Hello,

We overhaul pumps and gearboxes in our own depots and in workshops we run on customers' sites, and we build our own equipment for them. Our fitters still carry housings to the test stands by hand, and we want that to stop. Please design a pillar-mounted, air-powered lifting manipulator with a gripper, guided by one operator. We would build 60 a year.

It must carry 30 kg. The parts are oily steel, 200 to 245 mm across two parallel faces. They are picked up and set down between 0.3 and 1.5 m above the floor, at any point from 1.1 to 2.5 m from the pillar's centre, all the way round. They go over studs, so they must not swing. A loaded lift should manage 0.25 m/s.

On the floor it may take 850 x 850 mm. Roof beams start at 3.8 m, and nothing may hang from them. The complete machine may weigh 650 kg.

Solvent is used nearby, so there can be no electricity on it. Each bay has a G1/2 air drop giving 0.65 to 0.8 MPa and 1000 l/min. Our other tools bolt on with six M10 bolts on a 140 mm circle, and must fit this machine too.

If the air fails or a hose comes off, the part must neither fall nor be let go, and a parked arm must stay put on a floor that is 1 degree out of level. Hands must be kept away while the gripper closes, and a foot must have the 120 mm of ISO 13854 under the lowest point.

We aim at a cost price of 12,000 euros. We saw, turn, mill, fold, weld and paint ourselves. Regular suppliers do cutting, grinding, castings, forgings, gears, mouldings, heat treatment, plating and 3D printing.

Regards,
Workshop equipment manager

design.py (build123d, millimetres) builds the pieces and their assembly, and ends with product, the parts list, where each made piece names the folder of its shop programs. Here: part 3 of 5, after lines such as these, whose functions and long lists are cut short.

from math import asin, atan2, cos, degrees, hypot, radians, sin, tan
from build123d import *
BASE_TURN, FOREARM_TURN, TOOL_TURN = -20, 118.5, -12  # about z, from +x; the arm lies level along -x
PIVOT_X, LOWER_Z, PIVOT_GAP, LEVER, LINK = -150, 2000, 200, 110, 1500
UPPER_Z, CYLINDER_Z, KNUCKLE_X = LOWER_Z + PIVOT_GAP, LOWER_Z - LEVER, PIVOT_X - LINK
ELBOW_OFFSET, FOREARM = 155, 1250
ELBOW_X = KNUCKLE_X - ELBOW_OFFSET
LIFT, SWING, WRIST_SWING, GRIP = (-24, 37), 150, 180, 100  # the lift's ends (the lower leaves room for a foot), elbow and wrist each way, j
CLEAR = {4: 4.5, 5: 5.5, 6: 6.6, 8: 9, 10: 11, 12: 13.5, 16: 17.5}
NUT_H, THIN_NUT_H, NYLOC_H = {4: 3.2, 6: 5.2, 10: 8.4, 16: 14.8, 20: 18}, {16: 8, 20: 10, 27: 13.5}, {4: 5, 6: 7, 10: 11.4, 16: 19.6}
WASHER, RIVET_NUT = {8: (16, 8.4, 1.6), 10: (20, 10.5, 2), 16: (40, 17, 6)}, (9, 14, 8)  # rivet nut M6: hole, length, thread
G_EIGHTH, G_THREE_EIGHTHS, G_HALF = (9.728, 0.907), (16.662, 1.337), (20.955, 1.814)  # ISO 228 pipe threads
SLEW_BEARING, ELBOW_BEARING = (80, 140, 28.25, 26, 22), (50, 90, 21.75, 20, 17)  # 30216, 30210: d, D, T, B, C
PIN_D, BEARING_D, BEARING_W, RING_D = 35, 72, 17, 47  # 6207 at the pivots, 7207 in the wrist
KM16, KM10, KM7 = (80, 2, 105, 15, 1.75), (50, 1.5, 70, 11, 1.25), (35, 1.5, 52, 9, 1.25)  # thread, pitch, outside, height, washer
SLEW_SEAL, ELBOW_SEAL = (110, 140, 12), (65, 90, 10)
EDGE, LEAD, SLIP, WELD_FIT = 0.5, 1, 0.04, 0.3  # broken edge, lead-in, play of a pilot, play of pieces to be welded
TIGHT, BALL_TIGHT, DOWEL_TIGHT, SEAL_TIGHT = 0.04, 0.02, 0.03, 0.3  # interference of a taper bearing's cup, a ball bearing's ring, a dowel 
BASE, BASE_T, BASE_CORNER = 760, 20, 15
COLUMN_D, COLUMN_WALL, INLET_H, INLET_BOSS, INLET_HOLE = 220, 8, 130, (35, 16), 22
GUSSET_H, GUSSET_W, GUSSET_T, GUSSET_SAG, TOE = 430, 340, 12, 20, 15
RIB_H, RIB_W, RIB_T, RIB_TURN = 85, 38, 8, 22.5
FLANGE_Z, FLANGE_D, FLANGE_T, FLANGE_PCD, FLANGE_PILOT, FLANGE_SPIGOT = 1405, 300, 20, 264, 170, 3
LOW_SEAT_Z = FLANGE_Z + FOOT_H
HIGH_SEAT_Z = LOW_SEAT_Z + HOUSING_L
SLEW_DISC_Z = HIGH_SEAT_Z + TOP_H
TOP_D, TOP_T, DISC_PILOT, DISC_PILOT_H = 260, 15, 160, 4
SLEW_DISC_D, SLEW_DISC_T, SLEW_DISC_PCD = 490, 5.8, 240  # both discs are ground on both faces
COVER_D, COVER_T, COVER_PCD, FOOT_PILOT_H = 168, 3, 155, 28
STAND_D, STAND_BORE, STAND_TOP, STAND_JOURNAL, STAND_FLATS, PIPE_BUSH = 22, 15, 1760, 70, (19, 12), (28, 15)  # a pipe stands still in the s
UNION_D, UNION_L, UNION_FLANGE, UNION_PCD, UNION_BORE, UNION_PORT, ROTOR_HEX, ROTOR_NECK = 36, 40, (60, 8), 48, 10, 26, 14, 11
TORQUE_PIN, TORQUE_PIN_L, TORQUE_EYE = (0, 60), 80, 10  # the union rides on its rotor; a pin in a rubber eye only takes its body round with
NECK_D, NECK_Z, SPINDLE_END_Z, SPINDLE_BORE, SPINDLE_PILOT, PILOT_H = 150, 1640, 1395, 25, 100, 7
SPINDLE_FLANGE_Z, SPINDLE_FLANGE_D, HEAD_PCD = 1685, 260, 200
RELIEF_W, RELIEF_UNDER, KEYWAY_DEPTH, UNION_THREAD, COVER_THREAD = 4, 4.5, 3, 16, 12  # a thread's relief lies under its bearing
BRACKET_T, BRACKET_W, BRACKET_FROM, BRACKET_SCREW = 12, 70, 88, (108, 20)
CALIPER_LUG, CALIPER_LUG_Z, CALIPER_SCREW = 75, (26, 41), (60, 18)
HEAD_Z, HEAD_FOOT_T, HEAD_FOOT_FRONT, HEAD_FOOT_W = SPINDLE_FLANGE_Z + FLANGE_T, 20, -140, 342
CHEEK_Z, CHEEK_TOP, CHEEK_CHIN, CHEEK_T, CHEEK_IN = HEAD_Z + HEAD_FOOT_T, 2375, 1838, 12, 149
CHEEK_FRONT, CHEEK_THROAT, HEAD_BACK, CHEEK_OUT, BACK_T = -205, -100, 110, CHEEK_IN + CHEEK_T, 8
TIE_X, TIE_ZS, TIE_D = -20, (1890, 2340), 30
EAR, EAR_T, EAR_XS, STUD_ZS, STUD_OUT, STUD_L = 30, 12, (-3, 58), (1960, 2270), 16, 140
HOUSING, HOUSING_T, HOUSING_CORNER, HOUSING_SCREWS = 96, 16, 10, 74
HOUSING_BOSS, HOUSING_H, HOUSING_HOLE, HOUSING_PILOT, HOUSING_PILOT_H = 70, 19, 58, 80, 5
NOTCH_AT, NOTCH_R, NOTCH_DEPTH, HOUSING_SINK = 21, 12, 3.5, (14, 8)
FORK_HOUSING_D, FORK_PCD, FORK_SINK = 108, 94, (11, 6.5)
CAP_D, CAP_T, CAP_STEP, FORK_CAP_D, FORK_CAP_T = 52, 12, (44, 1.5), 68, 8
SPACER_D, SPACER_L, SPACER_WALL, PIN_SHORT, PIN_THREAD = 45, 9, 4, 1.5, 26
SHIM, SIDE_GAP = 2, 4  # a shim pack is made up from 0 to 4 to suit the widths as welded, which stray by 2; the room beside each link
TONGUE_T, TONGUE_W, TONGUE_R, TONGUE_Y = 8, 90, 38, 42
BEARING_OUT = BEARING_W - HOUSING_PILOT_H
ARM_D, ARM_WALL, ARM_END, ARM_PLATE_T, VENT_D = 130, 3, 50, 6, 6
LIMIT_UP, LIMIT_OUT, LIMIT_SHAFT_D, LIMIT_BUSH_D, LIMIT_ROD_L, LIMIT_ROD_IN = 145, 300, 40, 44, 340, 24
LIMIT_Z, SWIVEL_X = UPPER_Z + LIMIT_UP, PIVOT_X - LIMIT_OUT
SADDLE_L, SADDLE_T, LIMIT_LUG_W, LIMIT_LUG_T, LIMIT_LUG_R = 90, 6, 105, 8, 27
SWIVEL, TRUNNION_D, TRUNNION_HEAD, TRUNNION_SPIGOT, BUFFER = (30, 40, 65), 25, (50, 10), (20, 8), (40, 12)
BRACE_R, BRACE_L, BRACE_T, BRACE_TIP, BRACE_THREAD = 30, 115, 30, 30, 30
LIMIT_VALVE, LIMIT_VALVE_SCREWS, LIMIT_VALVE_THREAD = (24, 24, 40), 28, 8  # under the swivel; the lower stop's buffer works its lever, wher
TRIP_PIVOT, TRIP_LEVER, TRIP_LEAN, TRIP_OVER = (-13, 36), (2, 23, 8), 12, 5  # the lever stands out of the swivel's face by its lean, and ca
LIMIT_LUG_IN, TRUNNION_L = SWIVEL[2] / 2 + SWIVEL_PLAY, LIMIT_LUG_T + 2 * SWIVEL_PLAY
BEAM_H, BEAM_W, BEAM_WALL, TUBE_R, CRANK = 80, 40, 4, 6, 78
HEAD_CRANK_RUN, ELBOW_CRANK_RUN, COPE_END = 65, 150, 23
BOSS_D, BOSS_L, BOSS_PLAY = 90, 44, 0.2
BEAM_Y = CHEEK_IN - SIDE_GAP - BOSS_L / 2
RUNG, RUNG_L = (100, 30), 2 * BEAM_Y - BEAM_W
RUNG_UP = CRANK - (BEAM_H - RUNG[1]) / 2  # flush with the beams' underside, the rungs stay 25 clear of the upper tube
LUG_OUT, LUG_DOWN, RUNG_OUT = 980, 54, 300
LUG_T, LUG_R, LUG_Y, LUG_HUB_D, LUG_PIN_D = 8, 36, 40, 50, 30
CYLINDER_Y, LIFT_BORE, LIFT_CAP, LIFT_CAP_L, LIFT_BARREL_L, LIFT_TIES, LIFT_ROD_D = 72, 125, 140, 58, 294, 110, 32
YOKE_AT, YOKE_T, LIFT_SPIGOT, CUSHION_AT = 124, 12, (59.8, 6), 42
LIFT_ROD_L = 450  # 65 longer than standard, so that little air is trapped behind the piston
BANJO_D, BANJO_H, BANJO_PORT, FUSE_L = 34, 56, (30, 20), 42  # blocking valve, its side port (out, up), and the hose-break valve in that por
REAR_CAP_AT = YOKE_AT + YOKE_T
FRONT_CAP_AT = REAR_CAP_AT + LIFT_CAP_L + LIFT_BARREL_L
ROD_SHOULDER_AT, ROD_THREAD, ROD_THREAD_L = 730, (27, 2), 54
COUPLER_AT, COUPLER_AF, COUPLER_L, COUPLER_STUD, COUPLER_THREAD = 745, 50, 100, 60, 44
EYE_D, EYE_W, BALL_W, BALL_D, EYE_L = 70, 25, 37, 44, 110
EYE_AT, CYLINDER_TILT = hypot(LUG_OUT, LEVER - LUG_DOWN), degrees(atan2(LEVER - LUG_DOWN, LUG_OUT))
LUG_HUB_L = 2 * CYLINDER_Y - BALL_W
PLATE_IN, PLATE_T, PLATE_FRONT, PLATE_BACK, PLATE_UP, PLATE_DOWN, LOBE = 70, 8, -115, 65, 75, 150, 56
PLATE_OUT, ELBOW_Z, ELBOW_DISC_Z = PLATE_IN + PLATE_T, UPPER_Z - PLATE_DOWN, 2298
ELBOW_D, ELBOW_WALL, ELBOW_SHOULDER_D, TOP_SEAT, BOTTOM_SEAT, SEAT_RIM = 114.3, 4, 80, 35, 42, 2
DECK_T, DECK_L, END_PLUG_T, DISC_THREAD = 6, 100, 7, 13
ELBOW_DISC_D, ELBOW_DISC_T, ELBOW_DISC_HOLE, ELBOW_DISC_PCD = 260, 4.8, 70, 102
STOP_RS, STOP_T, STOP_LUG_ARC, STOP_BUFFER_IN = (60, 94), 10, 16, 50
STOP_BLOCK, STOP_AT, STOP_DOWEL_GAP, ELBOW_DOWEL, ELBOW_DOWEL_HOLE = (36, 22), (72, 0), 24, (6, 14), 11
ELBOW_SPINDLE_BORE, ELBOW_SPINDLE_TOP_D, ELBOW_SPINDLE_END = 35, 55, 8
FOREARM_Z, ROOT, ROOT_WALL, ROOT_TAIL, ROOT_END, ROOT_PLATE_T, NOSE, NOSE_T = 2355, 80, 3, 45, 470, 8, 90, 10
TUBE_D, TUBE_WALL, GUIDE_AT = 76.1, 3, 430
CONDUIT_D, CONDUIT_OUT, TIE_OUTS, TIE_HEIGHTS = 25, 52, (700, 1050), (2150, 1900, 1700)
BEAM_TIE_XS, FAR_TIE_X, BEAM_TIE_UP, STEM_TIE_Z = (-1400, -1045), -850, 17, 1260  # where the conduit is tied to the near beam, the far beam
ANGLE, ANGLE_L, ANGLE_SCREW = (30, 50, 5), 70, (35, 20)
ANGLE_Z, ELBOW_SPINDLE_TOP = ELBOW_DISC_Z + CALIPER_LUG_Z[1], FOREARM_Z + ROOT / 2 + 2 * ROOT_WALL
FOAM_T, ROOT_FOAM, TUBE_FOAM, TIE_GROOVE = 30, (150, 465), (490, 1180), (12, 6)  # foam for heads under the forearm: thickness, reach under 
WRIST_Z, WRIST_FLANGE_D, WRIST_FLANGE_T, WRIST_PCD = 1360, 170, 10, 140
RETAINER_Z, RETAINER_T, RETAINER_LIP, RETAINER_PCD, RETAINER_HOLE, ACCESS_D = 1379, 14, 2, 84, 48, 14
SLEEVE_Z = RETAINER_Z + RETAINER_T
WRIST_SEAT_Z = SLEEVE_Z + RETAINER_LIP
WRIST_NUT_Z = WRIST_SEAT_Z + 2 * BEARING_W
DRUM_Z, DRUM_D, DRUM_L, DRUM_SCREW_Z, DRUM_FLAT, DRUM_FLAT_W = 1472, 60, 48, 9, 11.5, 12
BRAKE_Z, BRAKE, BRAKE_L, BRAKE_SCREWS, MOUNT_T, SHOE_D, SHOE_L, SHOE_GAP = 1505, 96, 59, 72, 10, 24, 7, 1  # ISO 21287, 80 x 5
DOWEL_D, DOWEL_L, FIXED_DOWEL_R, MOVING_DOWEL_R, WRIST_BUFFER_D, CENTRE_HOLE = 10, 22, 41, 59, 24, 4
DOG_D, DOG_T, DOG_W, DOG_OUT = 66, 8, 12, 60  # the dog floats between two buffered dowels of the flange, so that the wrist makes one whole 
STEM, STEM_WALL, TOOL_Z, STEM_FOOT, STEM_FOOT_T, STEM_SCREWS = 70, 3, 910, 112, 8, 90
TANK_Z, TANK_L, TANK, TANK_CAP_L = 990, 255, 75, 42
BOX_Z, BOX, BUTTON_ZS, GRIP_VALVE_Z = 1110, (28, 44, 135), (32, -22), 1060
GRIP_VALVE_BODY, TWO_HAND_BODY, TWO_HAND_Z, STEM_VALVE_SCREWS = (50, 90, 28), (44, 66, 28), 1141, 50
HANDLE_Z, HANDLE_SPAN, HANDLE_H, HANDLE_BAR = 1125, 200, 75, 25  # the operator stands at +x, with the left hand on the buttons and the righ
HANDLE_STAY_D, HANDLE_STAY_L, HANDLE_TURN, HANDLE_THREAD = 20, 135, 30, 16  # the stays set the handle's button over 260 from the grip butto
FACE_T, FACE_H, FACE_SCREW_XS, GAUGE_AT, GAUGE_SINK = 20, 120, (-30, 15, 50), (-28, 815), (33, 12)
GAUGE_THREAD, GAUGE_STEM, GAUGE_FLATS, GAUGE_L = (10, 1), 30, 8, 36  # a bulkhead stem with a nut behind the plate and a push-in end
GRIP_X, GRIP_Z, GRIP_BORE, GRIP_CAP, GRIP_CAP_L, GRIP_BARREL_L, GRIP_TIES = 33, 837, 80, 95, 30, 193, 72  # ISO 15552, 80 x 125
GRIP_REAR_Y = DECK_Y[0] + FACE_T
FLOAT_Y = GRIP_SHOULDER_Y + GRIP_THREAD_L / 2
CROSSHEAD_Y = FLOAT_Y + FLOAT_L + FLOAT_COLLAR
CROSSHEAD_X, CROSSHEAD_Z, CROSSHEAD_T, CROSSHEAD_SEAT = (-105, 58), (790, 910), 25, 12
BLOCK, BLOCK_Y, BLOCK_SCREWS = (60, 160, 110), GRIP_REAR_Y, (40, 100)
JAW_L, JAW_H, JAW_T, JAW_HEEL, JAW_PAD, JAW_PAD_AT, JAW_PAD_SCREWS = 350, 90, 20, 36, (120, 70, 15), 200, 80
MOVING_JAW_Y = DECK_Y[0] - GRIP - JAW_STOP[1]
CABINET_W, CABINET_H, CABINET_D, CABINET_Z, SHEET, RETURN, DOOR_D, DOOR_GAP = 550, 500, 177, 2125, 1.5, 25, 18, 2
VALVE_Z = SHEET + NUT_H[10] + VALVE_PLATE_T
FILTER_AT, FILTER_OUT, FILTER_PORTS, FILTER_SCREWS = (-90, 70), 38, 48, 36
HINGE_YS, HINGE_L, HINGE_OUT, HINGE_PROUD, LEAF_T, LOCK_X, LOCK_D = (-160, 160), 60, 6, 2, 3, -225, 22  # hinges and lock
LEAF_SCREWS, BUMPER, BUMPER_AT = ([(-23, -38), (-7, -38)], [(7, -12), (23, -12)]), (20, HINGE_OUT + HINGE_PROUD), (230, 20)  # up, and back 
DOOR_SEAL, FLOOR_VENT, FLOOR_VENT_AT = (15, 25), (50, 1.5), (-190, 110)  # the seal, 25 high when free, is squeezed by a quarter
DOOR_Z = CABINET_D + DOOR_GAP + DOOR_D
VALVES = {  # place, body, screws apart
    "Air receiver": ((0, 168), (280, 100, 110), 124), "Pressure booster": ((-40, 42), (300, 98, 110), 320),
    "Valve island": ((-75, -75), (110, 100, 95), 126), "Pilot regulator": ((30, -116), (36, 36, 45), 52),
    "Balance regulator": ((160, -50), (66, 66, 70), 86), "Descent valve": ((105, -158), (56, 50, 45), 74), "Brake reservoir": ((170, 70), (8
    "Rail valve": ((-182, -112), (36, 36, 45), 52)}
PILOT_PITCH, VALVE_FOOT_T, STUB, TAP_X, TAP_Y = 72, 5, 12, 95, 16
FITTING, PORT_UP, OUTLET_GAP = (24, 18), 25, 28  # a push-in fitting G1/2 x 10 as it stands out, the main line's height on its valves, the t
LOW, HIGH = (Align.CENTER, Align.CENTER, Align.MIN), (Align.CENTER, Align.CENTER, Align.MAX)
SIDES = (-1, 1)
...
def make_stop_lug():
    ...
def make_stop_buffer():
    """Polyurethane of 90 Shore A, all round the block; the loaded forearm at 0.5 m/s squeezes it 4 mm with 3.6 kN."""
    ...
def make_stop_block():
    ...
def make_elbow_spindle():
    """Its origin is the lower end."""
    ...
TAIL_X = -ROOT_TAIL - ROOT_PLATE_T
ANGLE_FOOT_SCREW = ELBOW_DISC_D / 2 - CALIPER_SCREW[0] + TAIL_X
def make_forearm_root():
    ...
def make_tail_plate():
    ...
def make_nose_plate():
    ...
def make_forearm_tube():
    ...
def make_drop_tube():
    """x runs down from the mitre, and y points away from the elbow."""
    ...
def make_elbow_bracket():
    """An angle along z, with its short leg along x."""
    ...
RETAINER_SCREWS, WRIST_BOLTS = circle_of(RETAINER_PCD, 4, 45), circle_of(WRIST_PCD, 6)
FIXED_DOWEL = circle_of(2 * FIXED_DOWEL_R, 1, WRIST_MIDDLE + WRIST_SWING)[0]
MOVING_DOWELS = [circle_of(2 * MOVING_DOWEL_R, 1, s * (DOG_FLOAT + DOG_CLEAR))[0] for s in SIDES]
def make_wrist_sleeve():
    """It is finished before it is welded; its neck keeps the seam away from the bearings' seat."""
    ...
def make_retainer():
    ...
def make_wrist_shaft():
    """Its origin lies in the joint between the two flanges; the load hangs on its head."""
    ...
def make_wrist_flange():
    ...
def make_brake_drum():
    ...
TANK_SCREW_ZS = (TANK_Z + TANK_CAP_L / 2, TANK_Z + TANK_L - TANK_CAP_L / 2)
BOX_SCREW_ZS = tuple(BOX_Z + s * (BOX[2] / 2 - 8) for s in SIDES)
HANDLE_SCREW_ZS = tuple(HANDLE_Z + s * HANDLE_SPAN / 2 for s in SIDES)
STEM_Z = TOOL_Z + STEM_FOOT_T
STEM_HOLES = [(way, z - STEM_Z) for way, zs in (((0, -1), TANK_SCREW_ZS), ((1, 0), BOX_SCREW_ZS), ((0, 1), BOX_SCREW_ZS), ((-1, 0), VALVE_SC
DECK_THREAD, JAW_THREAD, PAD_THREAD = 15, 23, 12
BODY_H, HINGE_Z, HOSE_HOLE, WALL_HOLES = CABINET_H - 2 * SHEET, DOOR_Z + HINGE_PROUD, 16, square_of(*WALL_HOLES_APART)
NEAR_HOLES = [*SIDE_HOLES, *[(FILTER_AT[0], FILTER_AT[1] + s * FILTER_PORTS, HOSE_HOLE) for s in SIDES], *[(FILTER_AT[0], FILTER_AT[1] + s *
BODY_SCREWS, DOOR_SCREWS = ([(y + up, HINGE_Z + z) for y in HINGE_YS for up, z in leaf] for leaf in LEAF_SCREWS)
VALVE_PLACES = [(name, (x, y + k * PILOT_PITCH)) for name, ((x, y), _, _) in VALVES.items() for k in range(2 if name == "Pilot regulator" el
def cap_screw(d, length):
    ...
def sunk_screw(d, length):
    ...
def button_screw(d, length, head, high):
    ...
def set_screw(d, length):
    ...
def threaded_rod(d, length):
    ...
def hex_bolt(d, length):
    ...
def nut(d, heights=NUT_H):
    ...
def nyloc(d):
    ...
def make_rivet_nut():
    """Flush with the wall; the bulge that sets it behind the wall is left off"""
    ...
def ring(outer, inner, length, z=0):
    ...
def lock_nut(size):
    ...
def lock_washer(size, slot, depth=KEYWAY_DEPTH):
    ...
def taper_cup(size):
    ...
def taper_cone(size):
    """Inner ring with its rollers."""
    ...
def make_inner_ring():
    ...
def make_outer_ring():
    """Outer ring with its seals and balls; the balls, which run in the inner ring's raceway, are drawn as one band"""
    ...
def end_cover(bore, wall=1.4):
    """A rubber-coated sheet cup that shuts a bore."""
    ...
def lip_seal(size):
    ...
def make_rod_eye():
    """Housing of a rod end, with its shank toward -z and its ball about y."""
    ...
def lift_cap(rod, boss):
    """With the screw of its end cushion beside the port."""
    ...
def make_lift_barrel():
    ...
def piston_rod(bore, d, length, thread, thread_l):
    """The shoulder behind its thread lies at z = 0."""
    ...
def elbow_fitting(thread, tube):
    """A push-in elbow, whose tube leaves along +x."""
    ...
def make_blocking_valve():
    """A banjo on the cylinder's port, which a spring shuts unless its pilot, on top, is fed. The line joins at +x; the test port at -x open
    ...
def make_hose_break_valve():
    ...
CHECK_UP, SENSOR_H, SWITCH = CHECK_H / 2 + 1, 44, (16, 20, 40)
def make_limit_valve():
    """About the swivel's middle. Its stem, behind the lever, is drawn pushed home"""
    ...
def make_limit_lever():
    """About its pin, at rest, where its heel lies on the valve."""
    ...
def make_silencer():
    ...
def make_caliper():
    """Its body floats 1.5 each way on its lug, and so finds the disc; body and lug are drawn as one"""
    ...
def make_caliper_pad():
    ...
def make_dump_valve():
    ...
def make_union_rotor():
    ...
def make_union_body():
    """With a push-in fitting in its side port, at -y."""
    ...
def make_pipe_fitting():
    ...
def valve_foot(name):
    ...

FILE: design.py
def make_brake_reservoir():
    length, d, high = VALVES["Brake reservoir"][1]
    with BuildPart() as part:
        with Locations((0, 0, high - d / 2)):
            Cylinder(d / 2, length, rotation=(90, 0, 0))
        fillet(part.edges().filter_by(GeomType.CIRCLE), d / 5)
        block((-15, 15), (-25, 25), (0, high - d + 10))
        studs([(0, s * TAP_Y, high - 2) for s in SIDES], 15, STUB + 2)
        valve_foot("Brake reservoir")
    return part.part


def valve(name, knob=None, slices=0):
    wide, long, high = VALVES[name][1]
    with BuildPart() as part:
        Box(wide, long, high, align=LOW)
        fillet(part.edges().filter_by(Axis.Z), 5)
        if knob:
            studs([(0, 0, high)], *knob)
        for k in range(1, slices):
            block((wide * (k / slices - 0.5) - 1, wide * (k / slices - 0.5) + 1), (-long, long), (high - 4, high), Mode.SUBTRACT)
        valve_foot(name)
    return part.part


def make_balance_regulator():
    """With a straight fitting in its inlet, at +x, and an elbow in its outlet."""
    side = VALVES["Balance regulator"][1][0] / 2
    with BuildPart() as part:
        add(valve("Balance regulator", (60, 30)))
        studs([facing((side, 0, PORT_UP), (1, 0, 0))], *FITTING)
        with Locations(Plane((-side, 0, PORT_UP), x_dir=(0, -1, 0), z_dir=(-1, 0, 0))):
            add(elbow_fitting(G_HALF, 10))
    return part.part


def make_descent_valve():
    """With a fitting in its inlet, at +y, and in both outlets, on top."""
    _, long, high = VALVES["Descent valve"][1]
    with BuildPart() as part:
        add(valve("Descent valve"))
        studs([facing((0, long / 2, PORT_UP), (0, 1, 0)), *[(s * OUTLET_GAP / 2, 0, high) for s in SIDES]], *FITTING)
    return part.part


def stem_valve(body):
    with BuildPart() as part:
        Box(*body, align=LOW)
        fillet(part.edges().filter_by(Axis.Z), 4)
        holes([(0, s * STEM_VALVE_SCREWS / 2) for s in SIDES], CLEAR[6])
    return part.part


def make_tank_cap():
    with BuildPart() as part:
        with BuildSketch():
            RectangleRounded(TANK, TANK, TANK / 10)
        extrude(amount=TANK_CAP_L)
        mouth = [facing((0, -TANK / 2, TANK_CAP_L / 2), (0, -1, 0))]
        blind_holes(mouth, CLEAR[6], TANK)
        blind_holes(mouth, 11, 13)
        blind_holes([facing((-TANK / 2, 0, TANK_CAP_L / 2), (-1, 0, 0))], G_THREE_EIGHTHS[0], 14)
    return part.part


def make_button_box():
    with BuildPart() as part:
        Box(*BOX)
        fillet(part.edges().filter_by(Axis.X), 4)
        blind_holes([facing((BOX[0] / 2, 0, z), (1, 0, 0)) for z in BUTTON_ZS], 22, 24)
        blind_holes([facing((BOX[0] / 2, 0, z - BOX_Z), (1, 0, 0)) for z in BOX_SCREW_ZS], CLEAR[6], BOX[0])
    return part.part


def make_stop_button():
    with BuildPart() as part:
        revolve(half_section((0, -20), (11, -20), (11, 0), (14, 0), (14, 9), (9, 9), (9, 15), (18, 15), (18, 26, 4), (0, 26)), Axis.Z)
    return part.part


def make_grip_button():
    """Its face lies below the rim of a guard cup, out of reach of a bump or a palm."""
    with BuildPart() as part:
        revolve(half_section((0, -20), (11, -20), (11, 0), (20, 0, 4), (20, 24, LEAD), (17, 24), (17, 10), (15, 10), (15, 18, 2), (0, 18)), Axis.Z)
    return part.part


def make_handle():
    """With the button of its air valve under the thumb; its opening takes a gloved hand."""
    end = (HANDLE_SPAN + HANDLE_BAR) / 2
    with BuildPart() as part:
        with BuildSketch(Plane.YZ):
            with BuildLine():
                FilletPolyline((-end, 0), (-end, HANDLE_H), (end, HANDLE_H), (end, 0), radius=HANDLE_BAR)
                Line((end, 0), (-end, 0))
            make_face()
            RectangleRounded(HANDLE_SPAN - HANDLE_BAR, 2 * (HANDLE_H - HANDLE_BAR), 10, mode=Mode.SUBTRACT)
        extrude(amount=HANDLE_BAR / 2, both=True)
        fillet(part.edges().filter_by(Axis.Y).filter_by_position(Axis.Z, 1, HANDLE_H) + part.edges().filter_by(GeomType.CIRCLE) + part.edges().filter_by(Axis.Z), 5)
        studs([facing((0, end - 2 * HANDLE_BAR, HANDLE_H - HANDLE_BAR / 2), (-1, 0, 0))], 14, HANDLE_BAR / 2 + 3)
        screws = [(0, z - HANDLE_Z, HANDLE_H) for z in HANDLE_SCREW_ZS]
        holes(screws, CLEAR[6])
        blind_holes(screws, 11, HANDLE_H - 8)
    return part.part


def make_gauge():
    """It lies flush in the face plate; a spanner on its flats holds it while the nut is tightened."""
    r, tip = GAUGE_THREAD[0] / 2, GAUGE_FLATS / 2
    with BuildPart() as part:
        revolve(half_section((0, -GAUGE_L), (tip, -GAUGE_L), (tip, -GAUGE_STEM), (r, -GAUGE_STEM, EDGE), (r, -GAUGE_SINK[1]), (16, -GAUGE_SINK[1]), (16, 0, LEAD), (13, 0), (13, -2), (0, -2)), Axis.Z)
        for s in SIDES:
            block(sorted((s * tip, s * 2 * r)), (-r, r), (-GAUGE_STEM, 4 - GAUGE_STEM), Mode.SUBTRACT)
        blind_holes(from_below([(0, 0)], -GAUGE_L), 4, 12)
    return part.part


def make_feed_fitting():
    """A swivel bulkhead fitting: the feed hose comes from above and leaves along +x."""
    with BuildPart() as part:
        add(elbow_fitting(G_EIGHTH, 8))
        studs([(0, 0, 8)], 15, 36)
    return part.part


def make_jaw_pad():
    with BuildPart() as part:
        Box(*JAW_PAD, align=LOW)
        chamfer(part.edges().group_by(Axis.Z)[-1], 2)
        blind_holes([facing((s * JAW_PAD_SCREWS / 2, 0, 0), (0, 0, -1)) for s in SIDES], 6, PAD_THREAD)
    return part.part


def make_root_foam():
    with BuildPart() as part:
        block(ROOT_FOAM, (-ROOT / 2, ROOT / 2), (-FOAM_T, 0))
    return part.part


def make_tube_foam():
    """It covers the lower quarter of the forearm's tube, and the conduit's ties pass through its grooves."""
    with BuildPart() as part:
        with BuildSketch(Plane.YZ.offset(TUBE_FOAM[0])):
            Circle(TUBE_D / 2 + FOAM_T)
            Polygon((0, 0), (-2 * TUBE_D, -2 * TUBE_D), (2 * TUBE_D, -2 * TUBE_D), align=None, mode=Mode.INTERSECT)
            Circle(TUBE_D / 2, mode=Mode.SUBTRACT)
        extrude(amount=TUBE_FOAM[1] - TUBE_FOAM[0])
        with Locations(*[(x, 0, 0) for x in TIE_OUTS]):
            Cylinder(TUBE_D / 2 + TIE_GROOVE[1], TIE_GROOVE[0], rotation=(0, 90, 0), mode=Mode.SUBTRACT)
    return part.part


GUIDE_EYE_Z = 28


def make_hose_guide():
    with BuildPart() as part:
        studs([(0, 0, 0)], 26, 12)
        studs([(0, 0, -RIVET_NUT[1])], 6, RIVET_NUT[1])
        studs([facing((-9, 0, GUIDE_EYE_Z), (1, 0, 0))], 38, 18)
        blind_holes([facing((9, 0, GUIDE_EYE_Z), (1, 0, 0))], 20, 18)
    return part.part


BREATHER = (12, 1.5)


WINDOW_HOSES = [(-48, 12), (0, CONDUIT_D), (28, 10), (48, 10), (-20, 4), (18, 4), (-30, 4), (-37, 4), (-58, 4)]


def breather(d):
    r = d / 2
    with BuildPart() as part:
        revolve(half_section((0, -9), (r, -9, EDGE), (r, 0), (r + 5, 0), (r + 5, 5), (r + 2, 5), (r + 1, 14), (0, 14)), Axis.Z)
    return part.part


def grommet(long, wide, thick, hoses):
    """A rubber lining for a slot, or for a round hole, in a wall from z = 0 to thick; it grips each hose (x, d) that passes."""
    with BuildPart() as part:
        for grow, z, high in ((0, 0, thick), (5, -1.5, 1.5), (5, thick, 1.5)):
            with BuildSketch(Plane.XY.offset(z)):
                SlotOverall(long + grow, wide + grow) if long > wide else Circle((wide + grow) / 2)
            extrude(amount=high)
        for x, d in hoses:
            holes([(x, 0)], d)
    return part.part


def plug(d, length):
    """A blanking plug; the ribs on its skirt, which grip the hole, are drawn as one band"""
    with BuildPart() as part:
        studs([(0, 0, 0)], 1.08 * d + 1.5, 1.5)
        studs([(0, 0, -length)], d + SEAL_TIGHT, length)
        blind_holes(from_below([(0, 0)], -length), 0.9 * d - 2, length)
    return part.part


def make_conduit_tie():
    """A strap round a tube and the conduit, which lies on its +y side."""
    lean = asin((TUBE_D - CONDUIT_D - 2) / 2 / CONDUIT_OUT)
    with BuildPart() as part:
        with BuildSketch():
            for grow, mode in ((1.5, Mode.ADD), (0, Mode.SUBTRACT)):
                big, small = TUBE_D / 2 + grow, CONDUIT_D / 2 + 1 + grow
                side = [(big * cos(lean), big * sin(lean)), (small * cos(lean), CONDUIT_OUT + small * sin(lean))]
                Circle(big, mode=mode)
                Polygon(*side, *[(-x, y) for x, y in reversed(side)], align=None, mode=mode)
                with Locations((0, CONDUIT_OUT)):
                    Circle(small, mode=mode)
        extrude(amount=3.8, both=True)
    return part.part


BEAM_CONDUIT, STEM_CONDUIT = ((BEAM_W + CONDUIT_D) / 2 + 1, BEAM_TIE_UP), (-(STEM + CONDUIT_D) / 2 - 1, -15)


def box_tie(wide, high, conduit):
    """A strap round a hollow section and the conduit, which lies at a place beside it."""
    with BuildPart() as part:
        with BuildSketch():
            for grow, mode in ((1.5, Mode.ADD), (0, Mode.SUBTRACT)):
                add(taut([*[(*p, TUBE_R + grow) for p in square_of(wide - 2 * TUBE_R, high - 2 * TUBE_R)], (*conduit, CONDUIT_D / 2 + 1 + grow)]), mode=mode)
        extrude(amount=3.8, both=True)
    return part.part


def taut(circles):
    """Sketch of what a band encloses that is drawn taut round circles of (x, y, radius)."""
    circles, corners = sorted(circles, key=lambda c: atan2(c[1], c[0])), []
    for (x0, y0, r0), (x1, y1, r1) in zip(circles, circles[1:] + circles[:1]):
        out = atan2(y1 - y0, x1 - x0) - radians(90) + asin((r0 - r1) / hypot(x1 - x0, y1 - y0))
        corners += [(x0 + r0 * cos(out), y0 + r0 * sin(out)), (x1 + r1 * cos(out), y1 + r1 * sin(out))]
    with BuildSketch() as sketch:
        Polygon(*corners, align=None)
        for x, y, r in circles:
            with Locations((x, y)):
                Circle(r)
    return sketch.sketch


def hinge_leaf(side):
    """One leaf, with the hinge's axis along y; the fixed leaf (side -1) lies below, reaches round the door and carries the pin."""
    span, screws = sorted((side * 0.05, side * HINGE_L / 2)), LEAF_SCREWS[side > 0]
    z = screws[0][1]
    with BuildPart() as part:
        block((-HINGE_OUT, LEAF_T - HINGE_OUT), span, (z - 8, z + 12))
        studs([facing((0, span[0], 0), (0, 1, 0))], 8, span[1] - span[0])
        if side < 0:
            block((1 - HINGE_OUT, 1 + LEAF_T - HINGE_OUT), span, (z + 8, 0))
            studs([facing((0, HINGE_L / 2 + 0.1, 0), (0, 1, 0))], 7, 2)
        Cylinder(2 if side < 0 else 2.04, HINGE_L + 0.2, rotation=(90, 0, 0), align=(Align.CENTER,) * 3, mode=Mode.ADD if side < 0 else Mode.SUBTRACT)
        blind_holes([facing((0, y, z), (1, 0, 0)) for y, z in screws], CLEAR[4], HINGE_OUT)
    return part.part


LOCK_L, CAM_RAMP = DOOR_Z - CABINET_D + SHEET, (19, 8)


def make_lock_body():
    with BuildPart() as part:
        revolve(half_section((6.04, -LOCK_L + 0.2), (LOCK_D / 2, -LOCK_L + 0.2), (LOCK_D / 2, 0), (14, 0), (14, 5, LEAD), (6.04, 5)), Axis.Z)
    return part.part


def panel_nut(d, flats):
    with BuildPart() as part:
        extrude(hexagon(flats), 5)
        holes([(0, 0)], d)
    return part.part


def make_lock_insert():
    with BuildPart() as part:
        studs([(0, 0, -LOCK_L)], 12, LOCK_L + 6)
        block((-16, 16), (-4, 4), (5.2, 20))
        block((-4, 4), (-4, 4), (-LOCK_L - 2.5, -LOCK_L))
        blind_holes([facing((0, 0, -LOCK_L - 2.5), (0, 0, -1))], 5, 12)
    return part.part


def make_lock_cam():
    with BuildPart() as part:
        block((-40, 8), (-8, 0), (-LOCK_L - 3, -LOCK_L))
        block((-8, 8), (0, 8), (-LOCK_L - 3, -LOCK_L))
        with BuildSketch(Plane.YZ.offset(-40)):  # the leading wing draws the door onto its seal
            Polygon((0, -LOCK_L), (0, -LOCK_L - 3), (CAM_RAMP[0], -LOCK_L - 3 - CAM_RAMP[1]), (CAM_RAMP[0], -LOCK_L - CAM_RAMP[1]), align=None)
        extrude(amount=25)
        block((-4.05, 4.05), (-4.05, 4.05), (-LOCK_L - 3, -LOCK_L), Mode.SUBTRACT)
    return part.part


def make_door_seal():
    """All round the opening, at its free height."""
    wide, high = (size - 2 * (RETURN - 1) for size in (CABINET_W, CABINET_H))
    with BuildPart() as part:
        with BuildSketch():
            Rectangle(wide + 2 * DOOR_SEAL[0], high + 2 * DOOR_SEAL[0])
            Rectangle(wide, high, mode=Mode.SUBTRACT)
        extrude(amount=-DOOR_SEAL[1])
    return part.part


# ================================================================ places
def frame(origin, x, z):
    return Location(Plane(origin, x_dir=x, z_dir=z))


def across(x, y, z, side=1):
    """On an axis along y, facing out to that side."""
    return Pos(x, side * y, z) * Rot(-90 * side, 0, 0)


def standing(x, y, z, thickness):
    """An upright plate whose middle lies at y."""
    return Pos(x, y + thickness / 2, z) * Rot(90, 0, 0)


def at(place, x=0, y=0, z=0):
    return tuple(round(v, 3) for v in (place * Pos(x, y, z)).position)


def way(place, x=0, y=0, z=1):
    return tuple(round(v, 6) for v in (place * Pos(x, y, z)).position - place.position)


FLIP = Rot(180, 0, 0)
GROUND = Rot(0, 0, BASE_TURN)
UPPER, LOWER = (frame((PIVOT_X, 0, z), (-1, 0, 0), (0, 1, 0)) for z in (UPPER_Z, LOWER_Z))
CYLINDER = Pos(PIVOT_X, 0, CYLINDER_Z) * Rot(0, CYLINDER_TILT - 90, 0)
CYLINDERS = [CYLINDER * Pos(0, s * CYLINDER_Y) * Rot(0, 0, 90 - 90 * s) for s in SIDES]
BANJOS = [CYLINDER * frame((0, s * (CYLINDER_Y + LIFT_CAP / 2), REAR_CAP_AT + LIFT_CAP_L / 2), (-1, 0, -1), (0, s, 0)) for s in SIDES]
FUSES = [banjo * facing((BANJO_PORT[0], 0, BANJO_PORT[1]), (1, 0, 0)) for banjo in BANJOS]
BEAM_TIES = [frame((x, s * BEAM_Y, LOWER_Z + CRANK), (0, -s, 0), (1, 0, 0)) for s, x in (*((-1, x) for x in BEAM_TIE_XS), (1, FAR_TIE_X))]
LUG_X, LUG_Z = PIVOT_X - LUG_OUT, LOWER_Z - LUG_DOWN
PIVOTS = [(PIVOT_X, CHEEK_OUT, z) for z in HEAD_PIVOT_ZS] + [(KNUCKLE_X, PLATE_OUT, z) for z in (UPPER_Z, LOWER_Z)]
SEATS = [across(*pivot, s) for pivot in PIVOTS for s in SIDES]

CAPS = [seat * Pos(0, 0, BEARING_OUT) for seat in SEATS[:8]] + [across(LUG_X, LUG_PIN_L / 2 + PIN_SHORT, LUG_Z, s) for s in SIDES] + [across(PIVOT_X, LIMIT_SHAFT_L / 2, LIMIT_Z, s) for s in SIDES]
FORK_CAPS = [across(KNUCKLE_X, FORK_PIN_L / 2 + PIN_SHORT, LOWER_Z, s) for s in SIDES]
TIE_CAPS = [across(TIE_X, CHEEK_OUT, z, s) for z in TIE_ZS for s in SIDES]
SHIMS = ([seat * Pos(0, 0, -HOUSING_PILOT_H - SPACER_L - SHIM) for seat in SEATS[:8]] + [seat * Pos(0, 0, BEARING_OUT + SPACER_L) for seat in SEATS[8:]]
         + [seat * Pos(0, 0, -HOUSING_PILOT_H - SHIM) for seat in SEATS[8:]])
LIMIT = frame((PIVOT_X, 0, LIMIT_Z), (0, 0, 1), (-1, 0, 0))
NEAR_STOP, FAR_STOP = limit_span(LIFT[1]) - SWIVEL[0] / 2 - BUFFER[1], limit_span(LIFT[0]) + SWIVEL[0] / 2  # the stop nuts are set for the full lift
LIMIT_WASHERS = [NEAR_STOP - WASHER[16][2], FAR_STOP + BUFFER[1]]
STOP_NUTS = [LIMIT_WASHERS[0] - NUT_H[16], LIMIT_WASHERS[1] + WASHER[16][2]]
LIMIT_NUTS = [BRACE_L, STOP_NUTS[0] - THIN_NUT_H[16], STOP_NUTS[1] + NUT_H[16]]
SWIVEL_PLACE = across(SWIVEL_X, 0, LIMIT_Z)
ELBOW = Pos(ELBOW_X, 0, 0)
FORE = ELBOW * Rot(0, 0, FOREARM_TURN)
BRACKET = FORE * frame((TAIL_X, 0, ANGLE_Z), (-1, 0, 0), (0, 1, 0))
CALIPERS = [Pos(SLEW_DISC_D / 2, 0, SLEW_DISC_Z), FORE * Rot(0, 0, 180) * Pos(ELBOW_DISC_D / 2, 0, ELBOW_DISC_Z)]
SLEW_BEARINGS = [Pos(0, 0, HIGH_SEAT_Z), Pos(0, 0, LOW_SEAT_Z) * FLIP]
ELBOW_BEARINGS = [ELBOW * Pos(0, 0, ELBOW_DISC_Z - TOP_SEAT), ELBOW * Pos(0, 0, ELBOW_Z + BOTTOM_SEAT) * FLIP]
MOUNT = FORE * frame((FOREARM - TUBE_D / 2, 0, BRAKE_Z), (0, -1, 0), (-1, 0, 0))
EXHAUST = MOUNT * frame((-BRAKE / 2, 0, MOUNT_T + BRAKE_L / 2), (0, 1, 0), (-1, 0, 0))
TOOL = Pos(at(FORE, FOREARM)) * Rot(0, 0, TOOL_TURN)
GRIPPER = TOOL * Pos(GRIP_X, GRIP_REAR_Y, GRIP_Z) * Rot(-90, 0, 0)
GRIP_FRONT_AT = GRIP_CAP_L + GRIP_BARREL_L
CHECK_VALVE = GRIPPER * frame((-GRIP_CAP / 2, 0, GRIP_CAP_L / 2), (0, 0, 1), (-1, 0, 0))
CLAMP_SENSOR = GRIPPER * frame((0, -GRIP_CAP / 2, GRIP_FRONT_AT + GRIP_CAP_L / 2), (0, 0, -1), (0, -1, 0))
GRIP_SWITCH, FLOAT = GRIPPER * Pos((1 - GRIP_CAP) / 2, -GRIP_CAP / 4, GRIP_CAP_L + GRIP + SWITCH[2] / 2), GRIPPER * Pos(0, 0, FLOAT_Y - GRIP_REAR_Y)
FIXED_JAW = TOOL * Pos(0, BLOCK_Y + BLOCK[1], GRIP_Z) * Rot(-90, 0, 0)
TANK_Y, BOX_X = -(STEM + TANK) / 2, (STEM + BOX[0]) / 2
TANK_CAP_ZS = (TANK_Z, TANK_Z + TANK_L - TANK_CAP_L)
TANK_ELBOWS = [TOOL * frame((-TANK / 2, TANK_Y, z), (0, 0, -1), (-1, 0, 0)) for z in TANK_SCREW_ZS]
GRIP_VALVE, TWO_HAND = (TOOL * frame((-STEM / 2, 0, z), (0, -1, 0), (-1, 0, 0)) for z in (GRIP_VALVE_Z, TWO_HAND_Z))
BOXES = [TOOL * Rot(0, 0, turn) * Pos(BOX_X, 0, BOX_Z) for turn in (0, 90)]  # the second, with reset and release
BUTTONS = [box * facing((BOX[0] / 2, 0, z), (1, 0, 0)) for box in BOXES for z in BUTTON_ZS]
STAYS = TOOL * Pos(0, STEM / 2) * Rot(0, 0, 90 + HANDLE_TURN)
HANDLE = STAYS * frame((HANDLE_STAY_L, 0, HANDLE_Z), (0, 1, 0), (1, 0, 0))
CABINET = frame((HEAD_BACK, 0, CABINET_Z), (0, 1, 0), (1, 0, 0))
FILTER = CABINET * frame((-CABINET_W / 2, *FILTER_AT), (0, 0, 1), (-1, 0, 0))
HINGES = [CABINET * Pos(CABINET_W / 2 + HINGE_OUT, y, HINGE_Z) for y in HINGE_YS]
HINGE_HOLES = [CABINET * facing((CABINET_W / 2, y, z), (1, 0, 0)) for y, z in BODY_SCREWS + DOOR_SCREWS]
NEAR_SIDE = [CABINET * facing((-CABINET_W / 2, y, z), (-1, 0, 0)) for y, z, _ in NEAR_HOLES]
LOCK, FLOOR = CABINET * Pos(LOCK_X, 0, DOOR_Z), CABINET * Pos(0, -CABINET_H / 2) * Rot(0, 0, 180) * Rot(90, 0, 0)
VALVE_AT = [CABINET * Pos(x, y, VALVE_Z) for _, (x, y) in VALVE_PLACES]
INLET = GROUND * frame((0, COLUMN_D / 2, BASE_T + INLET_H), (-1, 0, 0), (0, 1, 0))
SPINDLE_TOP_Z = HEAD_Z + PILOT_H
COVER_Z, UNION_Z = STAND_Z - COVER_T, STAND_TOP + ROTOR_HEX + ROTOR_NECK
UNION_OUT_Z = UNION_Z + UNION_FLANGE[1] + UNION_PORT


def upright(y):
    """A plate of the gripper, whose far face lies at y."""
    return TOOL * Pos(0, y, GRIP_Z) * Rot(90, 0, 0)


JAWS, CROSSHEAD = [FIXED_JAW, upright(MOVING_JAW_Y)], upright(CROSSHEAD_Y + CROSSHEAD_T)


def spread(piece, places):
    return [place * piece for place in places]


def pattern(place, points, z, turn=Rot()):
    return [place * Pos(x, y, z) * turn for x, y in points]


def names(*given):
    """Copies' names from "Piece", "Piece 4" (the first four) or "Piece 3-6"."""
    out = []
    for text in given:
        name, _, numbers = text.rpartition(" ")
        first, _, last = numbers.rpartition("-") if numbers[0].isdigit() else ("", "", "1")
        out += [f"{name if numbers[0].isdigit() else text}-{k}" for k in range(int(first or 1), int(last) + 1)]
    return out


if __name__ == "__main__":
    assembly = Compound(children=[
        # pillar
        GROUND * make_base_plate(),  # Base plate-1
        GROUND * Pos(0, 0, BASE_T) * make_column(),  # Column-1
        *spread(make_gusset(), [GROUND * Rot(0, 0, 45 + 90 * k) * standing(COLUMN_D / 2, 0, BASE_T, GUSSET_T) for k in range(4)]),  # Gusset
        GROUND * Pos(0, 0, FLANGE_Z - FLANGE_T) * make_column_flange(),  # Column flange-1
        *spread(make_flange_rib(), [GROUND * Rot(0, 0, RIB_TURN + 90 * k) * standing(COLUMN_D / 2, 0, FLANGE_Z - FLANGE_T, RIB_T) for k in range(4)]),  # Flange rib
        *spread(nyloc(16), pattern(GROUND, FLANGE_BOLTS, FLANGE_Z - FLANGE_T, FLIP)),  # Nut M16
        INLET * make_inlet_boss(),  # Inlet boss-1
        INLET * Pos(0, 0, INLET_BOSS[1]) * make_dump_valve(),  # Dump valve-1
        # slew unit
        GROUND * Pos(0, 0, FLANGE_Z) * make_housing_foot(),  # Housing foot-1
        GROUND * Pos(0, 0, LOW_SEAT_Z) * make_housing_tube(),  # Housing tube-1
        GROUND * Pos(0, 0, HIGH_SEAT_Z) * make_housing_top(),  # Housing top-1
        *spread(hex_bolt(16, 65), pattern(GROUND, FLANGE_BOLTS, FLANGE_Z + FLANGE_T)),  # Flange bolt
        *spread(taper_cup(SLEW_BEARING), SLEW_BEARINGS),  # Slew cup
        *spread(taper_cone(SLEW_BEARING), SLEW_BEARINGS),  # Slew cone
        Pos(0, 0, SLEW_DISC_Z + DISC_PILOT_H - SLEW_SEAL[2]) * lip_seal(SLEW_SEAL),  # Slew seal-1
        GROUND * Pos(0, 0, SLEW_DISC_Z) * make_slew_disc(),  # Slew disc-1
        *spread(sunk_screw(6, 30), pattern(GROUND, SLEW_DISC_SCREWS, SLEW_DISC_Z + SLEW_DISC_T)),  # Slew disc screw
        *spread(nyloc(6), pattern(GROUND, SLEW_DISC_SCREWS, SLEW_DISC_Z - TOP_T, FLIP) + [Pos(*TORQUE_PIN, CHEEK_Z)]),  # Nut M6
        Pos(0, 0, SPINDLE_END_Z) * make_slew_spindle(),  # Slew spindle-1
        Pos(0, 0, SPINDLE_FLANGE_Z) * make_spindle_flange(),  # Spindle flange-1
        Pos(0, 0, SLEW_NUT_Z) * FLIP * lock_washer(KM16, SLEW_KEYWAY, SLEW_KEYWAY_DEPTH),  # Slew washer-1
        Pos(0, 0, SLEW_NUT_Z - KM16[4]) * FLIP * lock_nut(KM16),  # Slew nut-1
        Pos(0, 0, SPINDLE_TOP_Z - PIPE_BUSH[1]) * ring(PIPE_BUSH[0] + 0.06, STAND_D, PIPE_BUSH[1]),  # Pipe bush-1
        GROUND * Pos(0, 0, STAND_Z) * make_stand_pipe(),  # Stand pipe-1
        GROUND * Pos(0, 0, COVER_Z) * FLIP * make_pipe_fitting(),  # Pipe fitting-1
        GROUND * Pos(0, 0, STAND_TOP) * make_union_rotor(),  # Union rotor-1
        Pos(0, 0, UNION_Z) * make_union_body(),  # Union body-1
        Pos(0, 0, UNION_Z - COVER_T) * make_torque_arm(),  # Torque arm-1
        Pos(*TORQUE_PIN, UNION_Z - COVER_T) * grommet(TORQUE_EYE, TORQUE_EYE, COVER_T, [(0, 6)]),  # Torque grommet-1
        Pos(*TORQUE_PIN, CHEEK_Z - COVER_THREAD + 2 + TORQUE_PIN_L) * threaded_rod(6, TORQUE_PIN_L),  # Torque pin-1
        GROUND * Pos(0, 0, COVER_Z) * make_grease_cover(),  # Grease cover-1
        *spread(cap_screw(6, 10), pattern(GROUND, COVER_SCREWS, COVER_Z, FLIP) + pattern(Pos(), UNION_SCREWS, UNION_Z - COVER_T, FLIP)),  # Cover screw
        Pos(0, 0, SPINDLE_FLANGE_Z - BRACKET_T) * make_slew_bracket(),  # Slew bracket-1
        *spread(cap_screw(8, 25), pattern(Pos(), BRACKET_SCREWS, SPINDLE_FLANGE_Z - BRACKET_T, FLIP) + pattern(Pos(), SLEW_CALIPER_SCREWS, SPINDLE_FLANGE_Z)),  # Bracket screw
        CALIPERS[0] * make_caliper(),  # Slew caliper-1
        CALIPERS[1] * make_caliper(),  # Elbow caliper-1
        *spread(make_caliper_pad(), CALIPERS),  # Caliper pad
        # head
        Pos(0, 0, HEAD_Z) * make_head_foot(),  # Head foot-1
        *spread(make_cheek(), [standing(0, s * (CHEEK_IN + CHEEK_T / 2), LOWER_Z, CHEEK_T) for s in SIDES]),  # Cheek
        frame((HEAD_BACK - BACK_T, 0, CHEEK_Z), (0, 1, 0), (1, 0, 0)) * make_back_plate(),  # Back plate-1
        *spread(make_cabinet_ear(), [frame((x, s * (CHEEK_OUT + STUD_OUT), z), (0, 0, -s), (1, 0, 0)) for s in SIDES for z in STUD_ZS for x in EAR_XS]),  # Cabinet ear
        *spread(cap_screw(16, 40), pattern(Pos(), HEAD_SCREWS, CHEEK_Z)),  # Head screw
        *spread(make_tie_bar(), [across(TIE_X, 0, z) for z in TIE_ZS]),  # Tie bar
        *spread(ring(TIE_D, WASHER[10][1], SHIM), [cap * Pos(0, 0, -CHEEK_T - SHIM) for cap in TIE_CAPS]),  # Tie shim
        *spread(sunk_screw(10, 40), [cap * Pos(0, 0, CAP_T) for cap in TIE_CAPS]),  # Tie screw
        # pivots: upper, lower and cylinder pivot on the head, then upper and lower pivot on the elbow; near side first
        *spread(make_bearing_housing(), SEATS[:8]),  # Bearing housing
        *spread(make_fork_housing(), SEATS[8:]),  # Fork housing
        *spread(cap_screw(6, 16), [p for seat in SEATS[8:] for p in pattern(seat, FORK_SCREWS, HOUSING_T - FORK_SINK[1])]),  # Fork screw
        *spread(cap_screw(8, 16), [p for seat in SEATS[:8] for p in pattern(seat, square_of(HOUSING_SCREWS), HOUSING_T - HOUSING_SINK[1])]),  # Housing screw
        *spread(make_outer_ring(), [seat * Pos(0, 0, -HOUSING_PILOT_H) for seat in SEATS]),  # Pivot outer ring
        *spread(make_inner_ring(), [seat * Pos(0, 0, -HOUSING_PILOT_H) for seat in SEATS]),  # Pivot inner ring
        *spread(make_spacer(), [seat * Pos(0, 0, -HOUSING_PILOT_H - SPACER_L / 2) for seat in SEATS[:8]] + [seat * Pos(0, 0, BEARING_OUT + SPACER_L / 2) for seat in SEATS[8:]]),  # Spacer
        *spread(ring(SPACER_D, PIN_D + BOSS_PLAY, SHIM), SHIMS),  # Pivot shim
        across(KNUCKLE_X, 0, LOWER_Z) * make_long_spacer(),  # Long spacer-1
        across(PIVOT_X, 0, LOWER_Z) * make_link_spacer(),  # Link spacer-1
        *spread(make_head_pin(), [across(PIVOT_X, 0, z) for z in HEAD_PIVOT_ZS]),  # Head pin
        across(KNUCKLE_X, 0, UPPER_Z) * make_elbow_pin(),  # Elbow pin-1
        across(KNUCKLE_X, 0, LOWER_Z) * make_fork_pin(),  # Fork pin-1
        *spread(make_end_cap(), CAPS + TIE_CAPS),  # End cap
        *spread(make_fork_cap(), FORK_CAPS),  # Fork cap
        *spread(sunk_screw(10, 30), [cap * Pos(0, 0, CAP_T) for cap in CAPS] + [cap * Pos(0, 0, FORK_CAP_T) for cap in FORK_CAPS]),  # Cap screw
        # upper arm and lift limit
        UPPER * Pos(ARM_END + ARM_PLATE_T) * Rot(0, 90, 0) * make_upper_tube(),  # Upper tube-1
        *spread(make_arm_plate(), [UPPER * Pos(x) * Rot(0, 90, 0) for x in (ARM_END, LINK - ARM_END - ARM_PLATE_T)]),  # Arm plate
        *spread(make_arm_tongue(), [UPPER * Pos(x, 0, s * TONGUE_Y - TONGUE_T / 2) * Rot(0, 0, turn) for x, turn in ((0, 90), (LINK, -90)) for s in SIDES]),  # Arm tongue
        across(PIVOT_X, 0, UPPER_Z) * make_head_hub(),  # Head hub-1
        across(KNUCKLE_X, 0, UPPER_Z) * make_elbow_hub(),  # Elbow hub-1
        Pos(SWIVEL_X, 0, UPPER_Z + ARM_D / 2) * make_limit_saddle(),  # Limit saddle-1
        *spread(make_limit_lug(), [standing(SWIVEL_X, s * (LIMIT_LUG_IN + LIMIT_LUG_T / 2), LIMIT_Z, LIMIT_LUG_T) for s in SIDES]),  # Limit lug
        across(PIVOT_X, 0, LIMIT_Z) * make_limit_shaft(),  # Limit shaft-1
        standing(PIVOT_X, 0, LIMIT_Z, BRACE_T) * Rot(0, 0, -90) * make_limit_brace(),  # Limit brace-1
        *spread(ring(LIMIT_BUSH_D + 0.06, LIMIT_SHAFT_D + 0.06, CHEEK_T), [across(PIVOT_X, CHEEK_IN, LIMIT_Z, s) for s in SIDES]),  # Limit bush
        LIMIT * Pos(0, 0, -BRACE_R) * FLIP * set_screw(8, 10),  # Brace screw-1
        LIMIT * Pos(0, 0, BRACE_L - LIMIT_ROD_IN) * FLIP * threaded_rod(16, LIMIT_ROD_L),  # Limit rod-1
        *spread(nut(16), [LIMIT * Pos(0, 0, z) for z in STOP_NUTS]),  # Stop nut
        *spread(ring(*WASHER[16]), [LIMIT * Pos(0, 0, z) for z in LIMIT_WASHERS]),  # Limit washer
        *spread(nut(16, THIN_NUT_H), [LIMIT * Pos(0, 0, z) for z in LIMIT_NUTS]),  # Limit nut
        *spread(ring(BUFFER[0], 16 - 0.5, BUFFER[1]), [LIMIT * Pos(0, 0, z) for z in (NEAR_STOP, FAR_STOP)]),  # Limit buffer
        SWIVEL_PLACE * make_swivel(),  # Swivel-1
        SWIVEL_PLACE * make_limit_valve(),  # Limit valve-1
        SWIVEL_PLACE * Pos(*TRIP_PIVOT) * make_limit_lever(),  # Limit lever-1
        *spread(cap_screw(4, 30), [SWIVEL_PLACE * facing((x, y + LIMIT_VALVE[1], z), (0, 1, 0)) for x, y, z in SWIVEL_SCREWS]),  # Limit valve screw
        *spread(make_trunnion(), [across(SWIVEL_X, SWIVEL[2] / 2, LIMIT_Z, s) for s in SIDES]),  # Trunnion
        *spread(sunk_screw(8, 40), [across(SWIVEL_X, SWIVEL[2] / 2 + TRUNNION_L + TRUNNION_HEAD[1], LIMIT_Z, s) for s in SIDES]),  # Trunnion screw
        # lower link
        *spread(make_beam(), [LOWER * Pos(HEAD_CRANK_RUN, CRANK, s * BEAM_Y) for s in SIDES]),  # Beam
        *spread(make_head_crank(), [LOWER * Pos(0, 0, s * BEAM_Y) * Rot(0, 0, crank_angle(HEAD_CRANK_RUN)) for s in SIDES]),  # Head crank
        *spread(make_elbow_crank(), [LOWER * Pos(LINK, 0, s * BEAM_Y) * Rot(0, 180, 0) * Rot(0, 0, crank_angle(ELBOW_CRANK_RUN)) for s in SIDES]),  # Elbow crank
        *spread(make_link_boss(), [across(x, BEAM_Y, LOWER_Z, s) for x in (PIVOT_X, KNUCKLE_X) for s in SIDES]),  # Link boss
        *spread(make_rung(), [LOWER * Pos(x, RUNG_UP, -RUNG_L / 2) for x in (LUG_OUT, RUNG_OUT)]),  # Rung
        *spread(make_rod_lug(), [LOWER * Pos(LUG_OUT, -LUG_DOWN, s * LUG_Y - LUG_T / 2) * Rot(0, 0, 180) for s in SIDES]),  # Rod lug
        *spread(make_doubler(), [Pos(LUG_X, s * BEAM_Y, LOWER_Z + CRANK + BEAM_H / 2) for s in SIDES]),  # Doubler
        across(LUG_X, 0, LUG_Z) * make_lug_hub(),  # Lug hub-1
        across(LUG_X, 0, LUG_Z) * make_lug_pin(),  # Lug pin-1
        *spread(box_tie(BEAM_W, BEAM_H, BEAM_CONDUIT), BEAM_TIES),  # Beam tie
        # lift cylinders
        CYLINDER * Pos(0, 0, YOKE_AT) * make_yoke_plate(),  # Yoke plate-1
        *spread(make_yoke_tongue(), [CYLINDER * Pos(0, s * CYLINDER_Y - YOKE_T / 2) * Rot(-90, 0, 0) for s in SIDES]),  # Yoke tongue
        across(PIVOT_X, 0, CYLINDER_Z) * make_head_hub(),  # Yoke hub-1
        *spread(cap_screw(12, 30), pattern(CYLINDER, YOKE_SCREWS, YOKE_AT, FLIP)),  # Yoke screw
        *spread(lift_cap(0, LIFT_SPIGOT), [c * Pos(0, 0, REAR_CAP_AT) for c in CYLINDERS]),  # Lift rear cap
        *spread(make_lift_barrel(), [c * Pos(0, 0, REAR_CAP_AT + LIFT_CAP_L) for c in CYLINDERS]),  # Lift barrel
        *spread(lift_cap(LIFT_ROD_D, (60, 36)), [c * Pos(0, 0, FRONT_CAP_AT) for c in CYLINDERS]),  # Lift front cap
        *spread(piston_rod(LIFT_BORE, LIFT_ROD_D, LIFT_ROD_L, ROD_THREAD[0], ROD_THREAD_L), [c * Pos(0, 0, ROD_SHOULDER_AT) for c in CYLINDERS]),  # Lift rod
        *spread(make_coupler(), [c * Pos(0, 0, COUPLER_AT) for c in CYLINDERS]),  # Coupler
        *spread(nut(27, THIN_NUT_H), [c * Pos(0, 0, z - THIN_NUT_H[27]) for z in (COUPLER_AT, EYE_AT - EYE_L) for c in CYLINDERS]),  # Jam nut
        *spread(make_rod_eye(), [c * Pos(0, 0, EYE_AT) for c in CYLINDERS]),  # Rod eye
        *spread(ring(BALL_D, LUG_PIN_D, BALL_W), [across(LUG_X, LUG_HUB_L / 2, LUG_Z, s) for s in SIDES]),  # Rod eye ball
        *spread(make_blocking_valve(), BANJOS),  # Blocking valve
        *spread(make_hose_break_valve(), FUSES),  # Hose break valve
        *spread(make_silencer(), [c * facing((0, LIFT_CAP / 2, FRONT_CAP_AT + LIFT_CAP_L / 2), (0, 1, 0)) for c in CYLINDERS]),  # Silencer
        # elbow
        *spread(make_elbow_plate(), [standing(KNUCKLE_X, s * (PLATE_IN + PLATE_T / 2), UPPER_Z, PLATE_T) for s in SIDES]),  # Elbow plate
        *spread(make_elbow_deck(), [ELBOW * Pos(0, 0, z) for z in (ELBOW_Z, UPPER_Z + PLATE_UP - DECK_T)]),  # Elbow deck
        ELBOW * Pos(0, 0, ELBOW_Z) * FLIP * make_elbow_bottom_seat(),  # Elbow bottom seat-1
        ELBOW * Pos(0, 0, ELBOW_Z + BOTTOM_SEAT + SEAT_RIM) * make_elbow_tube(),  # Elbow tube-1
        ELBOW * Pos(0, 0, ELBOW_DISC_Z) * make_elbow_top_seat(),  # Elbow top seat-1
        *spread(taper_cup(ELBOW_BEARING), ELBOW_BEARINGS),  # Elbow cup
        *spread(taper_cone(ELBOW_BEARING), ELBOW_BEARINGS),  # Elbow cone
        ELBOW * Pos(0, 0, ELBOW_DISC_Z - ELBOW_SEAL[2]) * lip_seal(ELBOW_SEAL),  # Elbow seal-1
        ELBOW * Pos(0, 0, ELBOW_Z) * end_cover(ELBOW_BEARING[1]),  # Elbow end cover-1
        ELBOW * Pos(0, 0, ELBOW_DISC_Z) * make_elbow_disc(),  # Elbow disc-1
        *spread(button_screw(6, 16, 10.5, 3.3), pattern(ELBOW, ELBOW_DISC_SCREWS, ELBOW_DISC_Z + ELBOW_DISC_T)),  # Elbow disc screw
        ELBOW * Pos(0, 0, ELBOW_DISC_Z + ELBOW_DISC_T) * make_stop_block(),  # Stop block-1
        ELBOW * Pos(0, 0, ELBOW_DISC_Z + ELBOW_DISC_T) * make_stop_buffer(),  # Stop buffer-1
        ELBOW * Pos(*STOP_AT, ELBOW_DISC_Z) * FLIP * ring(*WASHER[8]),  # Washer M8-1
        ELBOW * Pos(*STOP_AT, ELBOW_DISC_Z - WASHER[8][2]) * FLIP * cap_screw(8, 16),  # Stop screw-1
        *spread(ring(ELBOW_DOWEL[0], 0, ELBOW_DOWEL[1]), [p for places, up in ((DISC_DOWELS, 0), (STOP_DOWELS, STOP_T)) for p in pattern(ELBOW, places, ELBOW_DISC_Z + ELBOW_DISC_T + up, FLIP)]),  # Elbow dowel
        # forearm
        FORE * Pos(0, 0, ELBOW_SPINDLE_Z) * make_elbow_spindle(),  # Elbow spindle-1
        FORE * Pos(0, 0, ELBOW_NUT_Z) * FLIP * lock_washer(KM10, SMALL_KEYWAY),  # Elbow washer-1
        FORE * Pos(0, 0, ELBOW_NUT_Z - KM10[4]) * FLIP * lock_nut(KM10),  # Elbow nut-1
        FORE * Pos(0, 0, ELBOW_SPINDLE_TOP) * FLIP * end_cover(ELBOW_SPINDLE_BORE),  # Spindle plug-1
        FORE * Pos(0, 0, FOREARM_Z) * make_forearm_root(),  # Forearm root-1
        FORE * frame((-ROOT_TAIL, 0, FOREARM_Z), (0, -1, 0), (-1, 0, 0)) * make_tail_plate(),  # Tail plate-1
        FORE * frame((ROOT_END, 0, FOREARM_Z), (0, 1, 0), (1, 0, 0)) * make_nose_plate(),  # Nose plate-1
        FORE * Pos(ROOT_END + NOSE_T, 0, FOREARM_Z) * Rot(90, 0, 0) * make_forearm_tube(),  # Forearm tube-1
        FORE * frame((FOREARM, 0, FOREARM_Z), (0, 0, -1), (0, -1, 0)) * make_drop_tube(),  # Drop tube-1
        FORE * Pos(0, 0, FOREARM_Z - ROOT / 2 - STOP_T) * make_stop_lug(),  # Stop lug-1

        *spread(make_rivet_nut(), [FORE * Pos(GUIDE_AT, 0, FOREARM_Z + ROOT / 2)] + [TOOL * facing((x * STEM / 2, y * STEM / 2, STEM_Z + z), (x, y, 0)) for (x, y), z in STEM_HOLES]),  # Rivet nut
        FORE * Pos(GUIDE_AT, 0, FOREARM_Z + ROOT / 2) * make_hose_guide(),  # Hose guide-1
        FORE * Pos(0, 0, FOREARM_Z - ROOT / 2) * make_root_foam(),  # Root foam-1
        FORE * Pos(0, 0, FOREARM_Z) * make_tube_foam(),  # Tube foam-1
        *spread(make_conduit_tie(), [FORE * Pos(x, 0, FOREARM_Z) * Rot(0, 90, 0) for x in TIE_OUTS] + [FORE * Pos(FOREARM, 0, z) for z in TIE_HEIGHTS]),  # Conduit tie
        BRACKET * make_elbow_bracket(),  # Elbow bracket-1
        *spread(button_screw(6, 12, 10.5, 3.3), [BRACKET * facing((ANGLE[2], ANGLE_SCREW[0], s * ANGLE_SCREW[1]), (1, 0, 0)) for s in SIDES]),  # Tail screw
        *spread(cap_screw(8, 20), [BRACKET * facing((ANGLE_FOOT_SCREW, ANGLE[2], s * CALIPER_SCREW[1]), (0, 1, 0)) for s in SIDES]),  # Caliper screw
        # wrist
        TOOL * Pos(0, 0, SLEEVE_Z) * make_wrist_sleeve(),  # Wrist sleeve-1
        TOOL * Pos(0, 0, RETAINER_Z) * make_retainer(),  # Retainer-1
        *spread(sunk_screw(6, 25), pattern(TOOL, RETAINER_SCREWS, RETAINER_Z, FLIP)),  # Retainer screw
        *spread(make_outer_ring(), [TOOL * Pos(0, 0, WRIST_SEAT_Z + k * BEARING_W) for k in range(2)]),  # Wrist outer ring
        *spread(make_inner_ring(), [TOOL * Pos(0, 0, WRIST_SEAT_Z + k * BEARING_W) for k in range(2)]),  # Wrist inner ring
        TOOL * Pos(0, 0, WRIST_Z) * make_wrist_shaft(),  # Wrist shaft-1
        TOOL * Pos(0, 0, WRIST_Z) * make_wrist_flange(),  # Wrist flange-1
        TOOL * Pos(0, 0, WRIST_NUT_Z) * lock_washer(KM7, SMALL_KEYWAY),  # Wrist washer-1
        TOOL * Pos(0, 0, WRIST_NUT_Z + KM7[4]) * lock_nut(KM7),  # Wrist nut-1
        TOOL * Pos(0, 0, DRUM_Z) * make_brake_drum(),  # Brake drum-1
        TOOL * facing((DRUM_FLAT + 16, 0, DRUM_Z + DRUM_SCREW_Z), (1, 0, 0)) * set_screw(8, 16),  # Drum screw-1
        *spread(ring(DOWEL_D, 0, DOWEL_L), [TOOL * Pos(*FIXED_DOWEL, SLEEVE_Z - DOWEL_L), *pattern(TOOL, MOVING_DOWELS, WRIST_Z)]),  # Stop dowel
        *spread(ring(WRIST_BUFFER_D, DOWEL_D - SEAL_TIGHT, DOG_T), pattern(TOOL, MOVING_DOWELS, WRIST_Z + WRIST_FLANGE_T)),  # Wrist buffer
